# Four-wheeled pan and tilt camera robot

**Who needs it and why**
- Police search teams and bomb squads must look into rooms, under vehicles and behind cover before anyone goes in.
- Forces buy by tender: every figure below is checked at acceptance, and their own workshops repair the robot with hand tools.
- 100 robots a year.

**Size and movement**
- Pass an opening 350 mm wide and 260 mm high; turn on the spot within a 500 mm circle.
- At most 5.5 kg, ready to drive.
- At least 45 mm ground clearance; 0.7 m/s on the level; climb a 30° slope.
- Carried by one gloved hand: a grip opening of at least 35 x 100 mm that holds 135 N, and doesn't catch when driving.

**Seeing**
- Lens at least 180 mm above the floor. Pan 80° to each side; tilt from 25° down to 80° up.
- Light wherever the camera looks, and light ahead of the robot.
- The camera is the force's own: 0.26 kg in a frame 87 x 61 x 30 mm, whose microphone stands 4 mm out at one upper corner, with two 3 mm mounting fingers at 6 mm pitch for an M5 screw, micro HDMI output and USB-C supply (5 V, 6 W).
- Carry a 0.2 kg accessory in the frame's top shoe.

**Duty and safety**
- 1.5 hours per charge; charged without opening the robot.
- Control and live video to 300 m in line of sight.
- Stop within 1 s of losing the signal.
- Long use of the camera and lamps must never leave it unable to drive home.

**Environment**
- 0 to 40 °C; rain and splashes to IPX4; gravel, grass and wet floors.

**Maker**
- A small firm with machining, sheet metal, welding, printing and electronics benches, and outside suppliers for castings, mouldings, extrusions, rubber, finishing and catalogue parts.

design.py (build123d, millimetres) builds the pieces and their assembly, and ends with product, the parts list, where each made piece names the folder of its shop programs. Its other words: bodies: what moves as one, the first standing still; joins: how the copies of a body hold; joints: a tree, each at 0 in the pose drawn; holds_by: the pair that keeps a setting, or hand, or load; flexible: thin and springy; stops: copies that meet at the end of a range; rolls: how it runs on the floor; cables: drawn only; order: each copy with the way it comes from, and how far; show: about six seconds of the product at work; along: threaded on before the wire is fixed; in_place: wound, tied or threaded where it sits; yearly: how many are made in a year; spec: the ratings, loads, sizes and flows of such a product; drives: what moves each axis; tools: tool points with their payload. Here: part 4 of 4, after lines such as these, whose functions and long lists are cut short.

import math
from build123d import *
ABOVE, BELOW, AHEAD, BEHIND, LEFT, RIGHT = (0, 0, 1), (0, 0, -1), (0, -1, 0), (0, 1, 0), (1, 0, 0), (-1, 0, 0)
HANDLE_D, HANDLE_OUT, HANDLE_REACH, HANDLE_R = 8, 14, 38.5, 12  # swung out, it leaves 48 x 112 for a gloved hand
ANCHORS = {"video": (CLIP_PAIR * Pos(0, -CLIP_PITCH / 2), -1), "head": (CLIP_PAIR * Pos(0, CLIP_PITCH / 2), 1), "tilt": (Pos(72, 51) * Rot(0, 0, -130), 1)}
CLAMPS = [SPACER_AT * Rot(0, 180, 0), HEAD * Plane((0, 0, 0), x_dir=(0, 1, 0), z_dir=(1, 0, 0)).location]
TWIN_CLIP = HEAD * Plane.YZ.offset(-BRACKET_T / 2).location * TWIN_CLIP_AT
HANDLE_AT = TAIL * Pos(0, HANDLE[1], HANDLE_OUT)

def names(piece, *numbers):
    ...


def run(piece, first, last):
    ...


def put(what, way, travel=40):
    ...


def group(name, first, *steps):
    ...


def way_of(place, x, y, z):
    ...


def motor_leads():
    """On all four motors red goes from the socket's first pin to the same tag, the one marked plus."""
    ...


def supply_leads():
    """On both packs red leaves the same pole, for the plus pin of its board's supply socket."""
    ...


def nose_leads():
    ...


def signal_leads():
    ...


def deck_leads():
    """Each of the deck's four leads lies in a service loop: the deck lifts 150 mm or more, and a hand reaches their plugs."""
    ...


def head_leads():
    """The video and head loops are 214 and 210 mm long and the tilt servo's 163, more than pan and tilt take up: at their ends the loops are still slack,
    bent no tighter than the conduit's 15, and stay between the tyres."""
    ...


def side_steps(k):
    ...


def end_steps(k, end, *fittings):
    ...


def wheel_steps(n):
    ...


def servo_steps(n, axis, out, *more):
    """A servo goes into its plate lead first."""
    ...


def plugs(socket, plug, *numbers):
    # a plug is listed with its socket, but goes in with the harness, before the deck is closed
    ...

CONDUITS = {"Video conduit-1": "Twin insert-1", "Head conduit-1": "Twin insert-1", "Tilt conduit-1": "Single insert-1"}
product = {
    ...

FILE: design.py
    # Drive rail: right pack, 11.1 V -> 10 A fuse on the driver board -> right tail switch, which stops the wheels -> an H-bridge for each side -> a shunt, a red
    #   and a black wire for each gearmotor. The controller shortens a side's pulses until neither of its motors takes over 2.5 A, cuts that side after 2 s at the limit
    #   until the stick is let go, and brakes 0.5 s after the signal is lost. The two sides' motors face opposite ways, and it drives them in opposite senses.
    # Head rail: left pack, 11.1 V, 4.3 A -> 5 A fuse on the power board -> ideal diode -> left tail switch, which stops the head -> video transmitter (0.5 A), lamp transistor (0.3 A:
    #   two cores of the head lead to the light bars, and two pairs of nose LEDs) and two step-down converters.
    # Servo rail: 6 V, 5 A, from the first -> pan servo's lead, and tilt servo's lead through the left gland.
    # Reserve, for an empty head pack: right tail switch -> transistor, 3 A slow fuse and ideal diode on the driver board -> two-way lead -> power board, between the
    #   head rail's ideal diode, which lets nothing flow into the empty pack, and the left tail switch. The receiver's sixth channel calls for it, and the driver
    #   board's controller gives it for 10 minutes, and then not again until the drive pack has been charged.
    # Receiver, 0.1 A: through a diode on each board, from the servo rail and from the driver board's 5 V, so the robot still drives with the head off or its pack empty.
    # Camera rail: 5 V, 2 A, from the second -> the head lead's other two cores, through the right gland -> USB-C plug on the camera's frame.
    # Signals: receiver -> six-way lead to the driver board (throttle, steering, reserve) and one to the power board (pan, tilt, lamps); each servo reads its own
    #   potentiometer. Camera -> HDMI lead through the right gland -> transmitter -> right antenna. The left antenna is the receiver's.
    # Gauges: a divider on each board gives its pack's voltage (2.9 V at 12.6) to its controller and, through the same lead, to the receiver, which sends both to the handset.
    #   The lamp controller blinks the lamps at 10.8 V and turns them off at 10.2 V, well before the head pack's cut-off at 9 V.
    #   Its divider lies behind the head rail's ideal diode, so the lamps light again on the reserve.
    # Charging, for each pack by a 3S balance charger (constant 2 A, then 4.2 V a cell): capped M8 socket -> four wires -> that pack's board. Plus passes a resettable
    #   fuse, the blade fuse and the pack's protection board; each cell tap passes a resettable fuse and the balance lead. No diode lies in the way, so the
    #   charger sees every cell, and fills and balances it. The vents let gas out of the hull.
    "cables": [*motor_leads(), *supply_leads(), *nose_leads(), *signal_leads(), *deck_leads(), *head_leads()],
    "order": [
        {"put": ["Belly-1"]}, put(run("Tray standoff", 1, 4), BELOW, 12), put("Video transmitter-1", ABOVE), put(run("Transmitter screw", 1, 4), BELOW, 12),
        side_steps(0), put("@side 1", ABOVE), side_steps(1), put("@side 2", ABOVE), put(run("Belly screw", 1, 6), BELOW, 12),
        end_steps(0, "Nose", *[put([f"{size} bezel-{n}", f"{size} LED-{n}"], AHEAD, 20) for size in ("Large", "Small") for n in (1, 2)], put(run("Bezel nut", 1, 4), BEHIND, 15)),
        put("@nose", AHEAD), put(names("Panel screw", 1, 2, 5, 6), AHEAD, 12),
        end_steps(1, "Tail", *[put([f"Power switch-{n}", f"Switch button-{n}"], BEHIND) for n in (1, 2)], put(run("Switch nut", 1, 2), AHEAD),
                  *[put([f"Charge socket-{n}", f"Charge cap-{n}"], BEHIND, 25) for n in (1, 2)], put(run("Charge socket nut", 1, 2), AHEAD, 20),
                  put(run("Antenna socket", 1, 2), AHEAD, 15), put(run("Antenna nut", 1, 2), BEHIND, 10),
                  put(["Handle-1", *run("Handle post", 1, 2)], BEHIND, 10), put(run("Handle washer", 1, 2), AHEAD, 5), put(run("Handle screw", 1, 2), AHEAD, 15)),
        put("@tail", BEHIND), put(names("Panel screw", 7, 8, 11, 12), BEHIND, 12), put(run("Belly screw", 7, 10) + run("Belly post screw", 1, 2), BELOW, 12),
        group("driver", "Driver board-1", *plugs("Power socket", "Power plug", *range(1, 5)), *plugs("Radio socket", "Radio plug", 1),
              *plugs("Supply socket", "Supply plug", 1), *plugs("Wide power socket", "Wide power plug", 1),
              *plugs("Charger socket", "Charger plug", 1), *plugs("Tap socket", "Tap plug", 1), *plugs("Two-pin socket", "Two-pin plug", 1)),
        group("power", "Power board-1", *plugs("Supply socket", "Supply plug", 2), *plugs("Wide power socket", "Wide power plug", 2),
              *plugs("Radio socket", "Radio plug", 2), *plugs("Head socket", "Head plug", 1), *plugs("Nose socket", "Nose plug", 1),
              *plugs("Two-pin socket", "Two-pin plug", 2, 3), *plugs("Servo socket", "Servo plug", 1, 2), *plugs("Charger socket", "Charger plug", 2), *plugs("Tap socket", "Tap plug", 2)),
        group("tray", "Tray-1", put(run("Board standoff", 1, 8), ABOVE, 10), put(run("Standoff nut", 1, 8), BELOW, 10), put("@driver", ABOVE), put("@power", ABOVE),
              put(run("Board screw", 1, 8), ABOVE, 10), put("Receiver tape-1", ABOVE, 10), put(["Receiver-1", *run("Receiver plug", 1, 2)], ABOVE, 20), put(run("Pack pad", 1, 2), ABOVE, 10),
              *[put([f"Battery pack-{n}", f"Pack plug-{n}"], ABOVE) for n in (1, 2)], {"put": run("Pack strap", 1, 4), "in_place": "tied"}),
        put("@tray", ABOVE, 70), put(run("Tray screw", 1, 4), ABOVE, 12),
        servo_steps(1, "Pan", ABOVE, put("Pan gasket-1", BELOW, 30), put("Pan shaft-1", ABOVE, 10)),
        group("pan bearing", "Pan bearing plate-1", put(["Pan bearing outer ring-1", "Pan bearing inner ring-1"], BELOW, 10)),

        servo_steps(2, "Tilt", RIGHT, put("Tilt shaft-1", RIGHT, 10), put("Spline screw-1", RIGHT)),
        group("tilt bearing", "Tilt bearing plate-1", put(["Bearing outer ring-1", "Bearing inner ring-1"], RIGHT, 10)),
        *[group(f"bar {n}", f"Light bar-{n}", put(run("Lamp lens", 3 * n - 2, 3 * n), BEHIND, 12), put(f"LED board-{n}", BEHIND, 10),
                put(f"Lead grommet-{n}", BEHIND, 6), put(f"Heat pad-{n}", BEHIND, 5)) for n in (1, 2)],
        group("lamps", "Lamp bracket-1", put(run("Light bar nut", 1, 2), BEHIND, 5), put("@bar 1", AHEAD, 10), put("@bar 2", AHEAD, 10), put(run("Light bar screw", 1, 2), AHEAD, 15)),
        group("bracket", "Camera bracket-1", put("@lamps", BELOW), put(run("Foot screw", 1, 2), BELOW, 12), put(run("Foot nut", 1, 2), ABOVE, 8),
              put("Camera mount-1", ABOVE, 10), put("Mount washer-1", BELOW, 5), put("Mount screw-1", BELOW, 15)),
        group("deck", "Deck-1", put(run("Deck spacer", 1, 12) + run("Deck clip nut", 1, 3), BELOW, 6), put("Deck gasket-1", BELOW, 10),
              *[put([f"Gland-{n}", f"Gland ring-{n}", f"{insert} insert-1"], ABOVE, 15) for n, insert in ((1, "Twin"), (2, "Single"))],
              put(run("Gland nut", 1, 2), BELOW, 15), put("@pan servo", ABOVE), put(run("Pan tail screw", 1, 2), BELOW, 12),
              put(run("Pan cheek", 1, 2), ABOVE), put(run("Pan frame screw", 1, 4), BELOW, 20), put("@pan bearing", ABOVE, 20), put(run("Bearing plate screw", 1, 4), ABOVE, 12),
              # a forked feeler under the pan shaft holds its collar up to the bearing while the pinch screw is tightened
              put("Thrust washer-1", ABOVE, 15), put("Clamp hub-1", ABOVE, 15), put("Pinch screw-1", way_of(CLAMPS[0], -1, 0, 0), 12),
              put("Hub spacer-1", ABOVE, 10), put("Tilt cheek-1", ABOVE, 10), put(run("Spacer screw", 1, 4), ABOVE, 20),
              put("@tilt servo", LEFT, 60), put("Tilt cheek-2", ABOVE, 15), put(run("Tilt frame screw", 1, 4), LEFT, 12),
              put("@tilt bearing", RIGHT, 20), put(run("Bearing plate screw", 5, 8), RIGHT, 12), put("Clamp hub-2", RIGHT, 15), put("Pinch screw-2", AHEAD, 12),
              put("@bracket", RIGHT, 15), put(run("Bracket screw", 1, 4), RIGHT, 12), *[put(conduit, ABOVE, 25) for conduit in reversed(CONDUITS)],
              *[put(f"Cable clip-{n}", way_of(at, 1, 0, 0), 12) for n, (at, _) in enumerate(ANCHORS.values(), 1)],
              put(run("Deck clip washer", 1, 3), ABOVE, 5), put(run("Deck clip screw", 1, 3), ABOVE, 12),
              put("Twin clip-1", way_of(TWIN_CLIP, 0, 1, 0), 12), put("Clip screw-1", RIGHT, 12), put("Clip washer-1", LEFT, 5), put("Clip nut-1", LEFT, 5),
              {"put": ["Cable tie-1", "Corner tie-1", "Inner tie-1"], "in_place": "tied"}),
        put("@deck", ABOVE), put(run("Deck screw", 1, 10) + run("Deck post screw", 1, 2), ABOVE, 12),
        put(["Camera cage-1", "Camera-1", "Camera lens-1", "Camera screen-1", "Microphone grille-1"], ABOVE, 60),
        put("Dome nut-1", LEFT, 8), put("Thumb screw-1", RIGHT, 25), put("HDMI plug-1", BEHIND, 10), put("USB plug-1", BEHIND, 10),
        *[step for n in range(1, 5) for step in wheel_steps(n)],
        put(run("Antenna", 1, 2), BEHIND, 10),
    ],
    "show": [{"move": {"roll": 300}, "seconds": 1.5}, {"light": True, "seconds": 0.3}, {"move": {"pan": 70, "tilt": -20}, "seconds": 1},
             {"move": {"pan": -60, "tilt": 10}, "seconds": 1.4}, {"move": {"pan": 0, "tilt": 70}, "seconds": 1}, {"move": {"tilt": 0, "roll": 0}, "seconds": 1.4}],
    "spec": {"size": [324, 305, 229], "grams": 4590, "volts": 11.1, "watts": 35, "run_hours": 1.5,
             "loads": [{"on": "Handle-1", "newtons": 135, "way": [0, 1, 0], "at": list(HANDLE_AT.position + Vector(0, HANDLE_REACH, 0))}]},
}
